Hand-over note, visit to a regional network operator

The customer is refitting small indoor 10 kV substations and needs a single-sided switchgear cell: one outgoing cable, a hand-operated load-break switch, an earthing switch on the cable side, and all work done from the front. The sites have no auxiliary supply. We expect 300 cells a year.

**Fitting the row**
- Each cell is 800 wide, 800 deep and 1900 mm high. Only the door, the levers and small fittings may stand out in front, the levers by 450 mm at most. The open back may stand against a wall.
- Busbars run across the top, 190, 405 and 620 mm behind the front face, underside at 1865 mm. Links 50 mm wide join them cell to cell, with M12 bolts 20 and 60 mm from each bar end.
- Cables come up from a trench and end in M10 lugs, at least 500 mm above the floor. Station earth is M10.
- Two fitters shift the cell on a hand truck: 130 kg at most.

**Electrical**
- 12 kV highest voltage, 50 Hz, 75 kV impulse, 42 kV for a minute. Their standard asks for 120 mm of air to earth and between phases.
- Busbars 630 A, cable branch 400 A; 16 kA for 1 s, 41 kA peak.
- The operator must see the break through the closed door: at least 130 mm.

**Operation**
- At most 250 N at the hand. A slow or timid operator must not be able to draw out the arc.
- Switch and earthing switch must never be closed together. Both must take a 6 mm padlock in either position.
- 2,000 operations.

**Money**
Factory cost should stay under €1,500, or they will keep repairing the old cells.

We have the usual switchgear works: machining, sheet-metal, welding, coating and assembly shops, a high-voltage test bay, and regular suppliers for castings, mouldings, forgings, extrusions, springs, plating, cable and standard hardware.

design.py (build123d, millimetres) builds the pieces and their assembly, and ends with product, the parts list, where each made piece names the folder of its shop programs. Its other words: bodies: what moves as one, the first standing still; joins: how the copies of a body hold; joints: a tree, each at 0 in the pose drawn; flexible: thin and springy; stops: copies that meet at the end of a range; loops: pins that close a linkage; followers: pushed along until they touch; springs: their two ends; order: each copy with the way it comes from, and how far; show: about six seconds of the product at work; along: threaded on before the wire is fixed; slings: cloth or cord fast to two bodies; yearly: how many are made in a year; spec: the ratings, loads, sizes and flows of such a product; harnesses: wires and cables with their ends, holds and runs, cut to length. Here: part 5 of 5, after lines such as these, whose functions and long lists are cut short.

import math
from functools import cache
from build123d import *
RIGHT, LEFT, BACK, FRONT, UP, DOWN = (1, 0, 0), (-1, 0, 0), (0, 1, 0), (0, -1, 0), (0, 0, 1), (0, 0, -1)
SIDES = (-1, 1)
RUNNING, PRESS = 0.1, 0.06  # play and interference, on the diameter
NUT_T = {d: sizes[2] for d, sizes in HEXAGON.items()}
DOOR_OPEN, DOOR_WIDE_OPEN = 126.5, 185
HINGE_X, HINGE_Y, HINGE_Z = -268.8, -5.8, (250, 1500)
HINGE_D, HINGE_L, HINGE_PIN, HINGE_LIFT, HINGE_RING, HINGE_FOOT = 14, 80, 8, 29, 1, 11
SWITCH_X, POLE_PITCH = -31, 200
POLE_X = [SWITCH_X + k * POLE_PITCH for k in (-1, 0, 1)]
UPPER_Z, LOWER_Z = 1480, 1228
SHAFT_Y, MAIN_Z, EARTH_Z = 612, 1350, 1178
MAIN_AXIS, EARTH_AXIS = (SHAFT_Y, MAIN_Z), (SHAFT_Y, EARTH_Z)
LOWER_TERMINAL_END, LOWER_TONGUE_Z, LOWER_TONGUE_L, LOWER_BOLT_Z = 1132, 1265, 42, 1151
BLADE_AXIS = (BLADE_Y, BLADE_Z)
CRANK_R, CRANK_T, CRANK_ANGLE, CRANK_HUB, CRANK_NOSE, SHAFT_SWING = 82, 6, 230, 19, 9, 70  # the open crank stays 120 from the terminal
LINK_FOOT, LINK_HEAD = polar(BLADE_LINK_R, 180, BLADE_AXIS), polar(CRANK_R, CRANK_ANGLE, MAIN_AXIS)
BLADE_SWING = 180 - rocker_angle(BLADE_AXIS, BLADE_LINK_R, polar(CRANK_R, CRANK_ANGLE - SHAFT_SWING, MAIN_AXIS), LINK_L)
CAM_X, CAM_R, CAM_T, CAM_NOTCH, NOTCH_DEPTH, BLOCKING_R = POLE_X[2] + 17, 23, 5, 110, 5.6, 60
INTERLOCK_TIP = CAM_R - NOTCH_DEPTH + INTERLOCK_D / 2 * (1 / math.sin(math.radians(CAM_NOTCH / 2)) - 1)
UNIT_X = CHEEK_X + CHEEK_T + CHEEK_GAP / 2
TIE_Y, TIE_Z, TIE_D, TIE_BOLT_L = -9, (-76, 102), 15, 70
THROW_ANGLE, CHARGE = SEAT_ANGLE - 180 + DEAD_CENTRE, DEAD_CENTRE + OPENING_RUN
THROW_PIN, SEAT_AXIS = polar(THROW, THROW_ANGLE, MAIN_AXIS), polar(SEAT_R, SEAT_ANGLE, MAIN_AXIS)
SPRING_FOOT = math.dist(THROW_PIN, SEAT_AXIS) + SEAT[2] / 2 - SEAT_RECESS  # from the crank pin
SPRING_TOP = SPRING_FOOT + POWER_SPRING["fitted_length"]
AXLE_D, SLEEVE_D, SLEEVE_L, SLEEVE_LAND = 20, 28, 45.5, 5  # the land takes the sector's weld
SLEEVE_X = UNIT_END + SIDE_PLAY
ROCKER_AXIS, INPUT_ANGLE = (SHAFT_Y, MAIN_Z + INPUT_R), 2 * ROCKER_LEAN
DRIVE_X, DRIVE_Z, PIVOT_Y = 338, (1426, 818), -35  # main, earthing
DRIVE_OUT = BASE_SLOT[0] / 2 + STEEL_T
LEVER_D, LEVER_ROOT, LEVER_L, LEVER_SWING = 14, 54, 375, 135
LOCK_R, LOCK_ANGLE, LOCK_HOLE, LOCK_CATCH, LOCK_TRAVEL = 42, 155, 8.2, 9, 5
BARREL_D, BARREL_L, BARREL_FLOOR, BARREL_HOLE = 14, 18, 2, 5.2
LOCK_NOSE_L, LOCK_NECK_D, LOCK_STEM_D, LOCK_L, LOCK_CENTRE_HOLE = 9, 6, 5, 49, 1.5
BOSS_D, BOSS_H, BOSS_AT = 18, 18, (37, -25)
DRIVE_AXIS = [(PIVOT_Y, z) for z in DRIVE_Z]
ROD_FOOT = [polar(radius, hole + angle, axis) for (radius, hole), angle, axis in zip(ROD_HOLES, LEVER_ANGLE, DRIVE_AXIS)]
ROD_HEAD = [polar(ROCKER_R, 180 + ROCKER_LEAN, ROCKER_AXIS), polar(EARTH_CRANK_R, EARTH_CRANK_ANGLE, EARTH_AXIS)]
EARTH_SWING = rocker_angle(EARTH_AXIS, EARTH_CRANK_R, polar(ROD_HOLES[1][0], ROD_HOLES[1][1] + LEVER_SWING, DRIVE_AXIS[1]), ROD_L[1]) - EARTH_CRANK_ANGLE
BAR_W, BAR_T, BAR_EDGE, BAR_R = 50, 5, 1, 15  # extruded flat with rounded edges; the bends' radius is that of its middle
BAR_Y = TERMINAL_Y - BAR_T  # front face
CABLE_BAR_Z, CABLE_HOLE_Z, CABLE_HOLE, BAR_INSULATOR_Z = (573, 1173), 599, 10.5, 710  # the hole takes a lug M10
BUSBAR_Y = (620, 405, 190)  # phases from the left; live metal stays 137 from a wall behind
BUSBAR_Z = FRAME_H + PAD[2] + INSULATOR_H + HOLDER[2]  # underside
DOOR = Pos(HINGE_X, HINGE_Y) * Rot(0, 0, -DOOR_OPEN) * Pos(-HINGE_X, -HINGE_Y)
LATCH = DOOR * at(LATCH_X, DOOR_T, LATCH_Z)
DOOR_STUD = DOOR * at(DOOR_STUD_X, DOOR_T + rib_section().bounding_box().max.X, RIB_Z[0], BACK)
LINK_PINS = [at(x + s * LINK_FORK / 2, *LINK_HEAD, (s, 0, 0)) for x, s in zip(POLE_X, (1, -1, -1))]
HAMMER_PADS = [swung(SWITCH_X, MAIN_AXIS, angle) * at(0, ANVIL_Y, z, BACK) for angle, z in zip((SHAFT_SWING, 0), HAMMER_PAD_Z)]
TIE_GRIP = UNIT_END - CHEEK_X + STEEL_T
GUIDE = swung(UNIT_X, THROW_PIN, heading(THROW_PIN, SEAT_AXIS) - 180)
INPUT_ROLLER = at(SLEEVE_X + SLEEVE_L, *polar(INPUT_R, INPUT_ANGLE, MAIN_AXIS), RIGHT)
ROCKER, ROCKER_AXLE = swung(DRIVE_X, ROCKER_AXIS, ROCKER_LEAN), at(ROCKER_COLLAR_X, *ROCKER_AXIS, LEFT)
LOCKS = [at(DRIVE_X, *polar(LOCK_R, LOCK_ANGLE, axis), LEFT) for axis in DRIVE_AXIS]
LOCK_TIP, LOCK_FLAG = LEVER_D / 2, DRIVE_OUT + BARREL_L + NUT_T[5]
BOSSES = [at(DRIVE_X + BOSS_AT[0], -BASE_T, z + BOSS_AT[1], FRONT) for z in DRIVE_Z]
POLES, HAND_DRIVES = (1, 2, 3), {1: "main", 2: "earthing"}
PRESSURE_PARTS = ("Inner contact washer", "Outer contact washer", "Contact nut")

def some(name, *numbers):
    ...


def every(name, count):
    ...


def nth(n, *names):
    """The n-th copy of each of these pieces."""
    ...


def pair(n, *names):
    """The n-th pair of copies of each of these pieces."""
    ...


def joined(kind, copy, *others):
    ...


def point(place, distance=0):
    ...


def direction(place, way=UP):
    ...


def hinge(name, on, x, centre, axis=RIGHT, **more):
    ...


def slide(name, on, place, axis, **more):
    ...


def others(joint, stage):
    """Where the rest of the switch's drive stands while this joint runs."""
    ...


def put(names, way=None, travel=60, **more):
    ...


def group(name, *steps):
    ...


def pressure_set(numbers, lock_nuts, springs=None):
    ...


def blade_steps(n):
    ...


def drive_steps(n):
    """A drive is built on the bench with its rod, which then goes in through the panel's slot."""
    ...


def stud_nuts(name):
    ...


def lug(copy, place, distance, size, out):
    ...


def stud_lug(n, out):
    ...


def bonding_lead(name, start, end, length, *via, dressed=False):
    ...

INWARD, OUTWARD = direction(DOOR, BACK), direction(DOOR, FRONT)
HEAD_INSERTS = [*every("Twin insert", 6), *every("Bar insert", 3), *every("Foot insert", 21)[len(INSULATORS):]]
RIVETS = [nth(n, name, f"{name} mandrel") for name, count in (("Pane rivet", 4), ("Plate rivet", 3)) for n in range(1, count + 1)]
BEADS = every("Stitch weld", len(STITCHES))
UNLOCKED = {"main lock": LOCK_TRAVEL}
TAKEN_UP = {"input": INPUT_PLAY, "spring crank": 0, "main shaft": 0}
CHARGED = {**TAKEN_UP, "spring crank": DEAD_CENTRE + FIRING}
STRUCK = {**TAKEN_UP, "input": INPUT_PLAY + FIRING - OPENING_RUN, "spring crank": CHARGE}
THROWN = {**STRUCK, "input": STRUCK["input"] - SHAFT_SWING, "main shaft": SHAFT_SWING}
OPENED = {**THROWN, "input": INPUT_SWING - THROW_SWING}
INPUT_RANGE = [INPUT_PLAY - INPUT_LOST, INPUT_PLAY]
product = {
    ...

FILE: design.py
    "bodies": {
        "frame": ["Right panel-1"],
        "door": [
            *nth(1, "Door leaf", "Door stud", "Window gasket", "Pane", "Warning plate", "Latch body"), *nth(8, "Stud nut", "Lug nut"), "Earth label-3",
            *every("Door rib", 3), *every("Pane washer", 4), *every("Rivet washer", 4), *sum(RIVETS, []), *pair(1, "Hinge upper half", "Latch screw", "Latch nut"), *BEADS,
        ],
        "latch": nth(1, "Latch handle", "Latch tongue"),
        **{f"{name} lock": nth(n, "Lock pin", "Lock stop nut", "Lock flag", "Flag nut", "Knob nut", "Lock knob") for n, name in HAND_DRIVES.items()},
        "main lever": ["Black lever-1", *pair(1, "Lever sector", "Lever strap"), *nth(1, "Lever hub", "Ball knob", "Rod pin")],
        "earthing lever": ["Red lever-1", *pair(2, "Lever sector", "Lever strap"), *nth(2, "Lever hub", "Ball knob", "Rod pin")],
        "main rod": ["Main rod-1", *nth(1, "Rod eye", "Fork", "Fork nut", "Fork pin", "Fork split pin")],
        "earthing rod": ["Earthing rod-1", *nth(2, "Rod eye", "Fork", "Fork nut", "Fork pin", "Fork split pin")],
        "rocker": nth(1, "Rocker", "Rocker hub"),
        "input": nth(1, "Input sleeve", "Input sector", "Input lever", "Input roller", "Roller screw"),
        "spring crank": ["Crank pin-1", *every("Crank web", 2)],
        "spring seat": ["Spring seat-1", *every("Trunnion pin", 2)],
        "spring guide": [*nth(1, "Spring eye", "Eye bush", "Spring cap"), *pair(1, "Spring rod", "Spring nut")],
        "main shaft": [*nth(1, "Main shaft", "Middle crank", "Interlock sector", "Shaft sector", "Shaft circlip", "Shaft E-clip"), *pair(1, "Outer crank", "Hammer pad")],
        **{f"link {n}": nth(n, "Insulating link", "Link pin", "Link split pin") for n in POLES},
        **{
            f"blade {n}": [
                *pair(n, "Main blade", "Carrier", "Strut spacer", "Carrier bolt", "Carrier nut"),
                *pair(n, "Contact spring", *PRESSURE_PARTS), *nth(n, "Hinge bolt", "Hinge lock nut", "Contact bolt", "Contact lock nut"),
                *nth(n, "Arcing blade", "Roller", "Roller bolt", "Roller nut", "Strut pin", "Strut split pin", "Jaw spacer", "Blade pin", "Blade split pin"),
            ]
            for n in POLES
        },
        "earthing shaft": [
            *nth(1, "Earthing shaft", "Earthing hub", "Earthing crank", "Hub pin", "Interlock cam", "Strap screw"), "Strap washer-2", *some("Shaft circlip", 2, 3),
            *every("Earthing arm", 6), *every("Earthing blade", 6), *every("Earthing spacer", 3), *every("Earthing bolt", 3), *some("Contact lock nut", 4, 5, 6),
            *every("Blade washer", 12), *every("Blade screw", 12), *every("Earthing spring", 3), *[copy for n in (7, 8, 9) for copy in nth(n, *PRESSURE_PARTS)],
        ],
        "interlock": ["Interlock bar-1"],
    },
    # Welds are MIG fillets, made in jigs that set the cranks' angles, and stitched on the door; the studs are stud-welded, and copper is torch-brazed with silver.
    "joins": [
        *joined("weld", "Left panel-1", "Sill-1", *some("Side rail", 1, 3), *every("Hinge lower half", 2), "Bonding stud-5"),
        *joined("weld", "Right panel-1", "Sill-1", *some("Side rail", 2, 4), *pair(1, "Drive rail", "Bonding stud")),
        *[join for n in (1, 2) for join in joined("weld", f"Rear post-{n}", *some("Side rail", n, n + 2), "Rear angle-1", *every("Rear rail", 2))],
        *[join for n in (1, 2) for join in joined("weld", f"Rear rail-{n}", *every("Upright", 2), f"Bonding stud-{n + 2}")],
        *[join for n in (1, 2) for join in joined("weld", f"Drive rail-{n}", f"Backing plate-{n}", "Rear post-2", "Bearing post-1")],
        *joined("weld", "Side rail-3", "Header post-1", *pair(1, "Lifting lug", "Barrier stud"), *some("Insulator pad", 1, 2, 3)),
        *joined("weld", "Side rail-4", "Header post-2", *pair(2, "Lifting lug"), *some("Insulator pad", 4, 5, 6)),
        ["Side rail-1", "Earth lug-1", "weld"],
        *joined("glue", "Right panel-1", *some("Earth label", 1, 2)),
        *joined("weld", "Door leaf-1", *every("Door rib", 3), *every("Hinge upper half", 2)),
        *[join for n in range(3) for join in joined("weld", f"Door rib-{n + 1}", *BEADS[n::3])],
        ["Door rib-1", "Door stud-1", "weld"],
        *[[*rivet, "crimp"] for rivet in RIVETS],
        *joined("glue", "Door leaf-1", "Earth label-3", "Window gasket-1"),
        *joined("weld", "Right side member-1", "Upper cross beam-1", "Lower cross beam-1", *every("Unit bracket", 2)),
        *joined("weld", "Left side member-1", "Upper cross beam-1", "Lower cross beam-1", "Bonding stud-6"),
        *joined("weld", "Shaft steady-1", "Upper cross beam-1", "Lower cross beam-1"),
        ["Stroke buffer-1", "Insulator screw-2", "press"], ["Stroke buffer-2", "Insulator screw-5", "press"],
        *joined("glue", "Upper cross beam-1", *every("Rating plate", 2)),
        *joined("press", "Left side member-1", *some("Shaft bush", 1, 2)),
        *joined("press", "Right side member-1", *some("Shaft bush", 3, 4)),
        *[join for n, head in enumerate(HEAD_INSERTS, 1) for join in joined("overmould", f"Insulator-{n}", f"Foot insert-{n}", head)],
        *[[*nth(n, "Earthing contact", "Lower terminal"), "solder"] for n in POLES],
        *joined("weld", "Main shaft-1", *every("Outer crank", 2), "Middle crank-1", "Interlock sector-1", "Shaft sector-1"),
        *joined("weld", "Earthing shaft-1", *every("Earthing arm", 6), "Interlock cam-1"),
        *joined("weld", "Middle crank-1", *every("Hammer pad", 2)),
        ["Earthing hub-1", "Earthing crank-1", "weld"],
        *joined("press", "Hub pin-1", "Earthing hub-1", "Earthing shaft-1"),
        ["Unit cheek-2", "Input axle-1", "press"],
        *joined("press", "Input bearing-1", "End bush-1", "Rocker axle-1"),
        ["End bearing-1", "End bush-2", "press"],
        ["Rocker-1", "Rocker hub-1", "weld"],
        ["Spring eye-1", "Eye bush-1", "press"],
        *joined("press", "Stop pin-1", *every("Unit cheek", 2)),
        *joined("press", "Crank pin-1", *every("Crank web", 2)),
        *joined("weld", "Spring eye-1", *every("Spring rod", 2)),
        *joined("press", "Spring seat-1", *every("Trunnion pin", 2)),
        *joined("weld", "Input sleeve-1", "Input sector-1", "Input lever-1"),
        *[
            join
            for n, lever, rod in ((1, "Black lever-1", "Main rod-1"), (2, "Red lever-1", "Earthing rod-1"))
            for join in (
                *joined("weld", f"Drive base-{n}", *pair(n, "Drive cheek"), f"Earth boss-{n}"),
                *joined("weld", f"Drive bridge-{n}", *pair(n, "Drive cheek")),
                [f"Drive cheek-{2 * n - 1}", f"Lock barrel-{n}", "weld"],
                *joined("press", f"Drive stop-{n}", *pair(n, "Drive cheek")),
                *joined("weld", lever, *pair(n, "Lever sector")),
                *[[strap, sector, "weld"] for strap in pair(n, "Lever strap") for sector in pair(n, "Lever sector")],
                *joined("press", f"Lever hub-{n}", *pair(n, "Lever sector")),
                *joined("press", f"Rod pin-{n}", *pair(n, "Lever sector")),
                [rod, f"Rod eye-{n}", "weld"],
            )
        ],
        *joined("weld", "Insulator beam-1", *every("Beam foot", 2), "Bonding stud-7"),
    ],
    "joints": [
        hinge("door", "frame", HINGE_X, (HINGE_Y, HINGE_Z[0]), UP, range=[DOOR_OPEN - DOOR_WIDE_OPEN, DOOR_OPEN], lifts_off=True),
        hinge("latch", "door", point(LATCH)[0], point(LATCH)[1:], OUTWARD, range=[0, 90], holds_by=["Latch body-1", "Latch handle-1"]),
        *[slide(f"{name} lock", "frame", point(LOCKS[n - 1], DRIVE_OUT), LEFT, range=[0, LOCK_TRAVEL]) for n, name in HAND_DRIVES.items()],
        hinge("main lever", "frame", DRIVE_X, DRIVE_AXIS[0], range=[0, LEVER_SWING], after=UNLOCKED, holds_by=["Lock pin-1", "Lever sector-1"]),
        hinge("main rod", "main lever", DRIVE_X, ROD_FOOT[0]),
        hinge("rocker", "frame", DRIVE_X, ROCKER_AXIS),
        hinge("main shaft", "frame", SWITCH_X, MAIN_AXIS, range=[0, SHAFT_SWING], after=others("main shaft", OPENED)),
        hinge("spring crank", "main shaft", UNIT_X, MAIN_AXIS, range=[0, CHARGE], after=others("spring crank", TAKEN_UP), holds_by=["Crank pin-1", "Shaft sector-1"]),
        # The input's sleeve turns on the fixed axle; it is listed on the crank so that its range is its lost motion
        hinge("input", "spring crank", SLEEVE_X + SLEEVE_L / 2, MAIN_AXIS, range=INPUT_RANGE, after=others("input", CHARGED), holds_by=["Lock pin-1", "Lever sector-1"]),
        hinge("spring seat", "frame", UNIT_X, SEAT_AXIS),
        slide("spring guide", "spring seat", [UNIT_X, *SEAT_AXIS], direction(GUIDE, DOWN)),
        *[hinge(f"link {n}", "main shaft", x, LINK_HEAD) for n, x in zip(POLES, POLE_X)],
        *[hinge(f"blade {n}", "frame", x, BLADE_AXIS) for n, x in zip(POLES, POLE_X)],
        hinge(
            "earthing lever", "frame", DRIVE_X, DRIVE_AXIS[1], LEFT, range=[0, LEVER_SWING], holds_by=["Lock pin-2", "Lever sector-3"],
            after={**UNLOCKED, **OPENED, "earthing lock": LOCK_TRAVEL},
        ),
        hinge("earthing rod", "earthing lever", DRIVE_X, ROD_FOOT[1]),
        hinge("earthing shaft", "frame", SWITCH_X, EARTH_AXIS, LEFT),
        slide("interlock", "frame", [CAM_X, SHAFT_Y, LOWER_Z], UP, range=[0, CAM_R - INTERLOCK_TIP]),
    ],
    "loops": [
        {"between": ["main rod", "rocker"], "at": [DRIVE_X, *ROD_HEAD[0]], "axis": RIGHT},
        {"between": ["rocker", "input"], "at": point(INPUT_ROLLER, DRIVE_X - SLEEVE_X - SLEEVE_L), "axis": RIGHT, "type": "slot", "along": direction(ROCKER, DOWN)},
        {"between": ["earthing rod", "earthing shaft"], "at": [DRIVE_X, *ROD_HEAD[1]], "axis": RIGHT},
        {"between": ["spring guide", "spring crank"], "at": [UNIT_X, *THROW_PIN], "axis": RIGHT},
        *[{"between": [f"link {n}", f"blade {n}"], "at": [x, *LINK_FOOT], "axis": RIGHT} for n, x in zip(POLES, POLE_X)],
    ],
    "followers": [{"joint": "interlock", "between": ["Interlock bar-1", "Interlock cam-1"], "toward": -1}],
    "stops": [
        {"joint": "door", "at": DOOR_OPEN, "between": ["Door leaf-1", "Right panel-1"]},
        {"joint": "door", "at": DOOR_OPEN - DOOR_WIDE_OPEN, "between": ["Door leaf-1", "Left panel-1"]},
        *[{"joint": f"{name} lever", "at": end, "between": [f"Lever sector-{2 * n}", f"Drive stop-{n}"]} for n, name in HAND_DRIVES.items() for end in (0, LEVER_SWING)],
        *[{"joint": f"{name} lock", "at": 0, "between": nth(n, "Lock stop nut", "Lock barrel")} for n, name in HAND_DRIVES.items()],
        *[{"joint": f"{name} lock", "at": LOCK_TRAVEL, "between": nth(n, "Lock pin", "Lock barrel")} for n, name in HAND_DRIVES.items()],
        *[{"joint": "input", "at": end, "between": ["Input sector-1", "Crank pin-1"]} for end in INPUT_RANGE],
        *[{"joint": "spring crank", "at": end, "between": ["Crank pin-1", "Shaft sector-1"]} for end in (0, CHARGE)],
        {"joint": "main shaft", "at": 0, "between": nth(2, "Hammer pad", "Stroke buffer")},
        {"joint": "main shaft", "at": SHAFT_SWING, "between": nth(1, "Hammer pad", "Stroke buffer")},
    ],
    "springs": [
        {"copy": "Power spring-1", "from": ["spring seat", point(GUIDE, SPRING_FOOT)], "to": ["spring guide", point(GUIDE, SPRING_TOP)]},
        *[
            {
                "copy": f"Lock spring-{n}",
                "from": [f"{name} lock", point(LOCKS[n - 1], LOCK_TIP + LOCK_NOSE_L)],
                "to": ["frame", point(LOCKS[n - 1], DRIVE_OUT + BARREL_L - BARREL_FLOOR)],
            }
            for n, name in HAND_DRIVES.items()
        ],
    ],
    "slings": [["Earthing strap-1", "frame", "earthing shaft"]],
    # One supply: the row's busbars, 10 kV three-phase, 630 A, with 400 A through the switch to the cable. There is no motor,
    # heater or sensor, so no auxiliary circuit. Copper leads bond the door, the drives, the switch and the beam to the frame.
    "harnesses": [
        *[
            bonding_lead(f"{name.capitalize()} drive lead", lug(f"Boss bolt-{n}", BOSSES[n - 1], BOSS_H, 10, (0.1, 0, -1)), stud_lug(n, (0.7, 0, 0.7)), 92)
            for n, name in HAND_DRIVES.items()
        ],
        bonding_lead("Switch lead", stud_lug(6, (-0.7, 0, -0.7)), stud_lug(4, (0.4, 0, -0.9)), 265, [-318, 655, 1340], [-335, 695, 1235]),
        bonding_lead(
            "Beam lead", stud_lug(7, LEFT), stud_lug(3, (0.7, 0, -0.7)), 292,
            [-270, 594, 750], [-287, 594, 741], [-299, 594, 723], [-302, 595, 700], [-299, 600, 678], [-293, 612, 660],
            [-293, 633, 649], [-303, 665, 646], [-318, 698, 649], [-330, 720, 658], dressed=True,
        ),
        bonding_lead("Door lead", lug("Door stud-1", DOOR_STUD, 1 + NUT_T[6], 6, direction(DOOR, (-0.2, 0, -1))), stud_lug(5, (0.2, 0, 1)), 175, [-250, -30, 408], [-244, 22, 405]),
    ],
    # Screws in the switch's tapped holes are set with thread lock; contacts, the strap's bare seats, pins and journals are greased.
    "order": [
        *[group(f"drive rail {n}", put(f"Drive rail-{n}"), put(f"Backing plate-{n}", FRONT)) for n in HAND_DRIVES],
        put("Sill-1"), put("Left panel-1", LEFT), put("Right panel-1", RIGHT), put(every("Side rail", 4), BACK),
        *[put(f"@drive rail {n}", BACK) for n in HAND_DRIVES], put(every("Rear post", 2), BACK),
        put("Bearing post-1", RIGHT), put("Rear angle-1", BACK), put(every("Rear rail", 2), LEFT, 850), put(every("Upright", 2), UP, 1250),
        put([*every("Header post", 2), *every("Insulator pad", 6), *every("Lifting lug", 4)], UP), put("Earth lug-1", LEFT),
        put([*every("Hinge lower half", 2), *every("Hinge ring", 2)], FRONT),
        put(some("Bonding stud", 1, 2, 3, 4), FRONT), put("Bonding stud-5", BACK), put(every("Barrier stud", 2), DOWN),
        put("Earth bolt-1", LEFT), put("Earth washer-1", RIGHT), put("Earth nut-1", RIGHT),
        *[group(f"insulator {n}", put([f"Foot insert-{n}", head]), put(f"Insulator-{n}", LEFT, 100)) for n, head in enumerate(HEAD_INSERTS, 1)],
        group("middle crank", put("Middle crank-1"), *[put(f"Hammer pad-{n}", direction(pad, DOWN), 20) for n, pad in enumerate(HAMMER_PADS, 1)]),
        group(
            "main shaft",
            put("Main shaft-1"), *[put(crank, LEFT, 500) for crank in ("Outer crank-2", "@middle crank", "Outer crank-1")],
            *[put(name, RIGHT, 100) for name in ("Interlock sector-1", "Shaft bush-3", "Shaft sector-1")],
        ),
        group(
            "earthing shaft",
            put("Earthing shaft-1"), put("Interlock cam-1", RIGHT, 220), put(every("Earthing arm", 5), LEFT, 450), put("Earthing arm-6", RIGHT, 220),
            put(every("Earthing blade", 6), DOWN),
            *[put(every(name, 12)[first:first + 6], path=[[draw, 0, 0], [0, -40, 0]]) for name in ("Blade washer", "Blade screw") for first, draw in ((0, 15), (6, -15))],
            put(every("Earthing spacer", 3), DOWN), put(every("Earthing bolt", 3), RIGHT, 95),
            *pressure_set([7, 8, 9], some("Contact lock nut", 4, 5, 6), every("Earthing spring", 3)),
        ),
        group("earthing crank", put("Earthing hub-1"), put("Earthing crank-1", FRONT)),
        *[group(f"lower terminal {n}", put(f"Lower terminal-{n}"), put(f"Earthing contact-{n}", BACK)) for n in POLES],
        group("seat", put("Spring seat-1"), put("Trunnion pin-1", LEFT), put("Trunnion pin-2", RIGHT)),
        group(
            "spring crank",
            put("Spring eye-1"), put(every("Spring rod", 2), direction(GUIDE)), put("Eye bush-1", RIGHT),
            put("Crank pin-1", RIGHT), put("Crank web-1", LEFT), put("Crank web-2", RIGHT), put("@seat", direction(GUIDE), 200),
        ),
        group("right cheek", put("Unit cheek-2"), put("Input axle-1", RIGHT)),
        group("input", put("Input sleeve-1"), put("Input sector-1", LEFT), put("Input lever-1", RIGHT), put("Input roller-1", RIGHT), put("Roller screw-1", RIGHT)),
        group("rocker", put("Rocker-1"), put("Rocker hub-1", LEFT)),
        group("input bearing", put("Input bearing-1"), put(["End bush-1", "Rocker axle-1"], LEFT), put("@rocker", LEFT), put("Rocker circlip-1", LEFT)),
        group("end bearing", put("End bearing-1"), put("End bush-2", LEFT)),
        group(
            "switch",
            put("Right side member-1"), put(["Upper cross beam-1", "Lower cross beam-1"], LEFT), put("Left side member-1", LEFT),
            put("Shaft steady-1", BACK), put(every("Unit bracket", 2), RIGHT), put("Bonding stud-6", FRONT, 90),
            put("@earthing shaft", FRONT, 100),
            *[put(f"@insulator {n}", FRONT) for n in (4, 5, 6)], *[put(some(name, 4, 5, 6), BACK) for name in ("Insulator washer", "Insulator screw")],
            put("Stroke buffer-2", BACK), put("Interlock bar-1", path=[[0, 0, 70], [0, 100, 0]]),
            # The main shaft goes in to the right of its place, so that its pads pass the steady; its right bush is then driven home.
            put("@main shaft", path=[[11, 0, 0], [0, -60, 0], [0, -40, 6], [0, -60, 3], [0, -200, 0]], turn={"at": [SWITCH_X, *MAIN_AXIS], "axis": RIGHT, "angle": 34}),
            *[put(f"@insulator {n}", FRONT) for n in POLES], *[put(every(name, 3), BACK) for name in ("Insulator washer", "Insulator screw")], put("Stroke buffer-1", BACK),
            put(some("Shaft bush", 1, 2), LEFT), put("Shaft bush-4", RIGHT, 190), put(some("Shaft circlip", 1, 2), LEFT), put("Shaft circlip-3", RIGHT, 190),
            put("Shaft E-clip-1", FRONT), put("@earthing crank", RIGHT, 80), put("Hub pin-1", DOWN),
            put("Earthing strap-1", in_place="threaded"), put("Strap bolt-1", FRONT),
            *[put(name, path=[[0, 15, 0], [-40, 0, 0], [0, 60, 0]]) for name in nth(1, "Strap washer", "Strap nut")],
            put("Strap washer-2", DOWN), put("Strap screw-1", DOWN),
            put("Unit cheek-1", RIGHT), put("@spring crank", RIGHT), put(every("Tie spacer", 2), RIGHT),
            put("@right cheek", RIGHT), put([*every("Tie bolt", 2), "Stop pin-1"], RIGHT, 80),
            *[put(every(name, 2), path=[[TIE_GRIP - TIE_BOLT_L - 2 * RUNNING, 0, 0], [0, -80, 0]]) for name in ("Tie washer", "Tie nut")],
            *[put(names, direction(GUIDE), 200) for names in ("Power spring-1", "Spring cap-1", every("Spring nut", 2))],
            put("@input", RIGHT, 110), put("Axle circlip-1", RIGHT), put("@input bearing", RIGHT), put("@end bearing", RIGHT),
            put(every("Upper terminal", 3), FRONT), *[put(f"@lower terminal {n}", FRONT) for n in POLES],
            put(every("Pivot bracket", 3), FRONT), put(every("Button screw", 3), FRONT, 100),
            put(every("Arcing fingers", 3), FRONT), put(every("Terminal screw", 9), FRONT, 100),
            put(every("Blade buffer", 3), FRONT), put(every("Buffer screw", 3), FRONT),
            *[step for n in POLES for step in blade_steps(n)], put(every("Hinge bolt", 3), RIGHT, 70), *pressure_set([1, 3, 5], every("Hinge lock nut", 3)),
            # Each closed blade lines its terminals up before their screws are tightened, and its chute is then centred on it.
            put(every("Right chute half", 3), RIGHT), put(every("Left chute half", 3), LEFT),
            put(every("Chute nut", 6), LEFT, 20), put(every("Chute tie", 6), RIGHT, 35), put(every("Chute screw", 6), FRONT),
            *[put(some("Chute bolt", *numbers), path=[[0, -15, 0], [s * 40, 0, 0]]) for s, numbers in zip(SIDES, ((1, 2, 3), (4, 5, 6)))],
            *[put(f"Insulating link-{n}", path=[[0, 20, 20], [0, 8, 25], [s * 90, 0, 0], [0, -400, -100]]) for n, s in zip(POLES, (1, 1, -1))],
            *[put(f"Link pin-{n}", direction(pin), 40) for n, pin in zip(POLES, LINK_PINS)], put(every("Blade pin", 3), RIGHT, 40),
            put([*every("Blade split pin", 3), *every("Link split pin", 3)], UP, 15), put(every("Rating plate", 2), FRONT),
        ),
        put("@switch", path=[[0, -130, 0], [-40, 0, 0], [0, 0, 900]]),
        group(
            "insulator beam",
            put("Insulator beam-1"), put("Beam foot-1", LEFT), put("Beam foot-2", RIGHT), put("Bonding stud-7", UP),
            *[put(f"@insulator {n}", FRONT) for n in (7, 8, 9)], put(some("Insulator washer", 7, 8, 9), BACK), put(every("Insulator bolt", 3), BACK),
        ),
        put("@insulator beam", path=[[0, -30, 0], [-700, 0, 0]]),
        *[
            put(some(name, *numbers), path=[[0, draw, 0], *out])
            for name, draw in (("Mounting bolt", 35), ("Mounting washer", -22), ("Mounting nut", -22))
            for numbers, out in (((1, 5), [[-200, 0, 0]]), ((2, 6), [[60, 0, 0], [0, -400, 0]]), ((3, 4), [[0, 0, 300]]))
        ],
        put([*every("Bearing washer", 3), "Rocker washer-1"], RIGHT), put([*every("Bearing bolt", 3), "Rocker bolt-1"], RIGHT),
        *[put(f"@insulator {n}", UP) for n in range(10, 16)],
        *[put(names[first:first + 3], path=[[0, 0, -70], [out, 0, 0]]) for names in (every("Insulator washer", 15)[9:], every("Pad bolt", 6)) for first, out in ((0, -100), (3, 100))],
        put("Barrier-1", path=[[0, 0, -20], [150, 0, 0], [0, 0, 250]]), put(every("Barrier washer", 2), DOWN), put(every("Barrier nut", 2), DOWN),
        put(every("Lower bar", 3), FRONT), put(nth(1, "Left upper bar", "Middle upper bar", "Right upper bar"), UP, 400),
        put(every("Bar washer", 3), FRONT), put(every("Bar bolt", 3), FRONT),
        put(every("Bar holder", 6), UP), put(every("Holder screw", 6), UP),
        put(nth(1, "Rear busbar", "Middle busbar", "Front busbar"), UP), put(every("Busbar washer", 12), UP), put(every("Busbar bolt", 12), UP),
        *[put(every(name, 6), way, 40) for name, way in (("Joint washer", BACK), ("Joint bolt", BACK), ("Conical washer", FRONT), ("Joint nut", FRONT))],
        *[put(some(name, 7, 8, 9), way, 40) for name, way in (("Joint washer", DOWN), ("Joint bolt", DOWN), ("Conical washer", UP), ("Joint nut", UP))],
        *drive_steps(1), *drive_steps(2), put(every("Drive bolt", 8), FRONT),
        *[put(every(name, 8), path=[[0, 100, 0], [-200, 0, 0]]) for name in ("Drive washer", "Drive nut")],
        *[put(every(name, 2), LEFT) for name in ("Lock flag", "Flag nut", "Knob nut", "Lock knob")], put(every("Fork pin", 2), LEFT, 25), put(every("Fork split pin", 2), UP, 15),
        group(
            "door",
            put("Door leaf-1"), put(every("Door rib", 3), INWARD), put(BEADS[:15], direction(DOOR, (0, 1, -1))), put(BEADS[15:], direction(DOOR, (0, 1, 1))),
            put(every("Hinge upper half", 2), OUTWARD), put("Door stud-1", INWARD),
            put(["Window gasket-1", *every("Pane washer", 4), "Earth label-3"], INWARD), put("Pane-1", INWARD), put(every("Rivet washer", 4), INWARD),
            put("Warning plate-1", OUTWARD), *[put(rivet, OUTWARD) for rivet in RIVETS],
            put(nth(1, "Latch body", "Latch handle", "Latch tongue"), INWARD, 110), put(every("Latch screw", 2), OUTWARD),
            put(every("Latch nut", 2), path=[direction(DOOR, (0, 12, 0)), direction(DOOR, (-40, 0, 0)), direction(DOOR, (0, 40, 0))]),
        ),
        put("@door", path=[[0, 0, HINGE_LIFT + 5], [0, -100, 0]]),
        *stud_nuts("Stud nut"), put(every("Boss bolt", 2), FRONT), *stud_nuts("Lug nut"),
        put(some("Earth label", 1, 2), FRONT, 15), put("Header-1", FRONT), put(every("Header washer", 4), FRONT), put(every("Header screw", 4), FRONT),
    ],
    "show": [
        {"move": UNLOCKED, "seconds": 0.3},
        *[{"move": stage, "seconds": seconds, "steady": True} for stage, seconds in ((TAKEN_UP, 0.4), (CHARGED, 0.9), (STRUCK, 0.1), (THROWN, 0.15), (OPENED, 0.4))],
        {"move": {"main lock": 0, "earthing lock": LOCK_TRAVEL}, "seconds": 0.3},
        {"move": {"earthing lever": LEVER_SWING}, "seconds": 1.5},
        {"move": {"earthing lock": 0}, "seconds": 0.3},
        {"move": {"door": DOOR_OPEN}, "seconds": 1.5},
        {"move": {"latch": 90}, "seconds": 0.4},
    ],
    "spec": {
        "volts": 10000, "amps": 400, "hz": 50, "ka": 16, "bil_kv": 75, "watts_lost": 150, "cooling": "AN", "ip": "IP00",  # open at the back, sides and top
        "grams": 100000,
        "work": [
            {"drive": "main shaft", "by": "spring", "out": "blade 2", "travel": BLADE_SWING},
            {"drive": "earthing lever", "by": "arm", "out": "earthing shaft", "travel": EARTH_SWING, "newtons": 30000},
        ],
        "loads": [
            *[{"joint": f"{name} lever", "newtons": 250} for name in HAND_DRIVES.values()],
            {"on": "Lower bar-2", "newtons": 750, "way": RIGHT, "at": [SWITCH_X, BAR_Y, (BAR_INSULATOR_Z + LOWER_BOLT_Z) / 2]},  # 41 kA peak
            {"on": "Middle busbar-1", "newtons": 1250, "way": BACK, "at": [0, BUSBAR_Y[1], BUSBAR_Z + BAR_T]},
        ],
        "mates": [
            *[[f"Lower bar-{n}", "lug M10", [x, BAR_Y, CABLE_HOLE_Z], FRONT] for n, x in zip(POLES, POLE_X)],
            *[[f"{name} busbar-1", "bar end 50"] for name in ("Rear", "Middle", "Front")],
            ["Earth bolt-1", "stud M10"],
        ],
    },
}
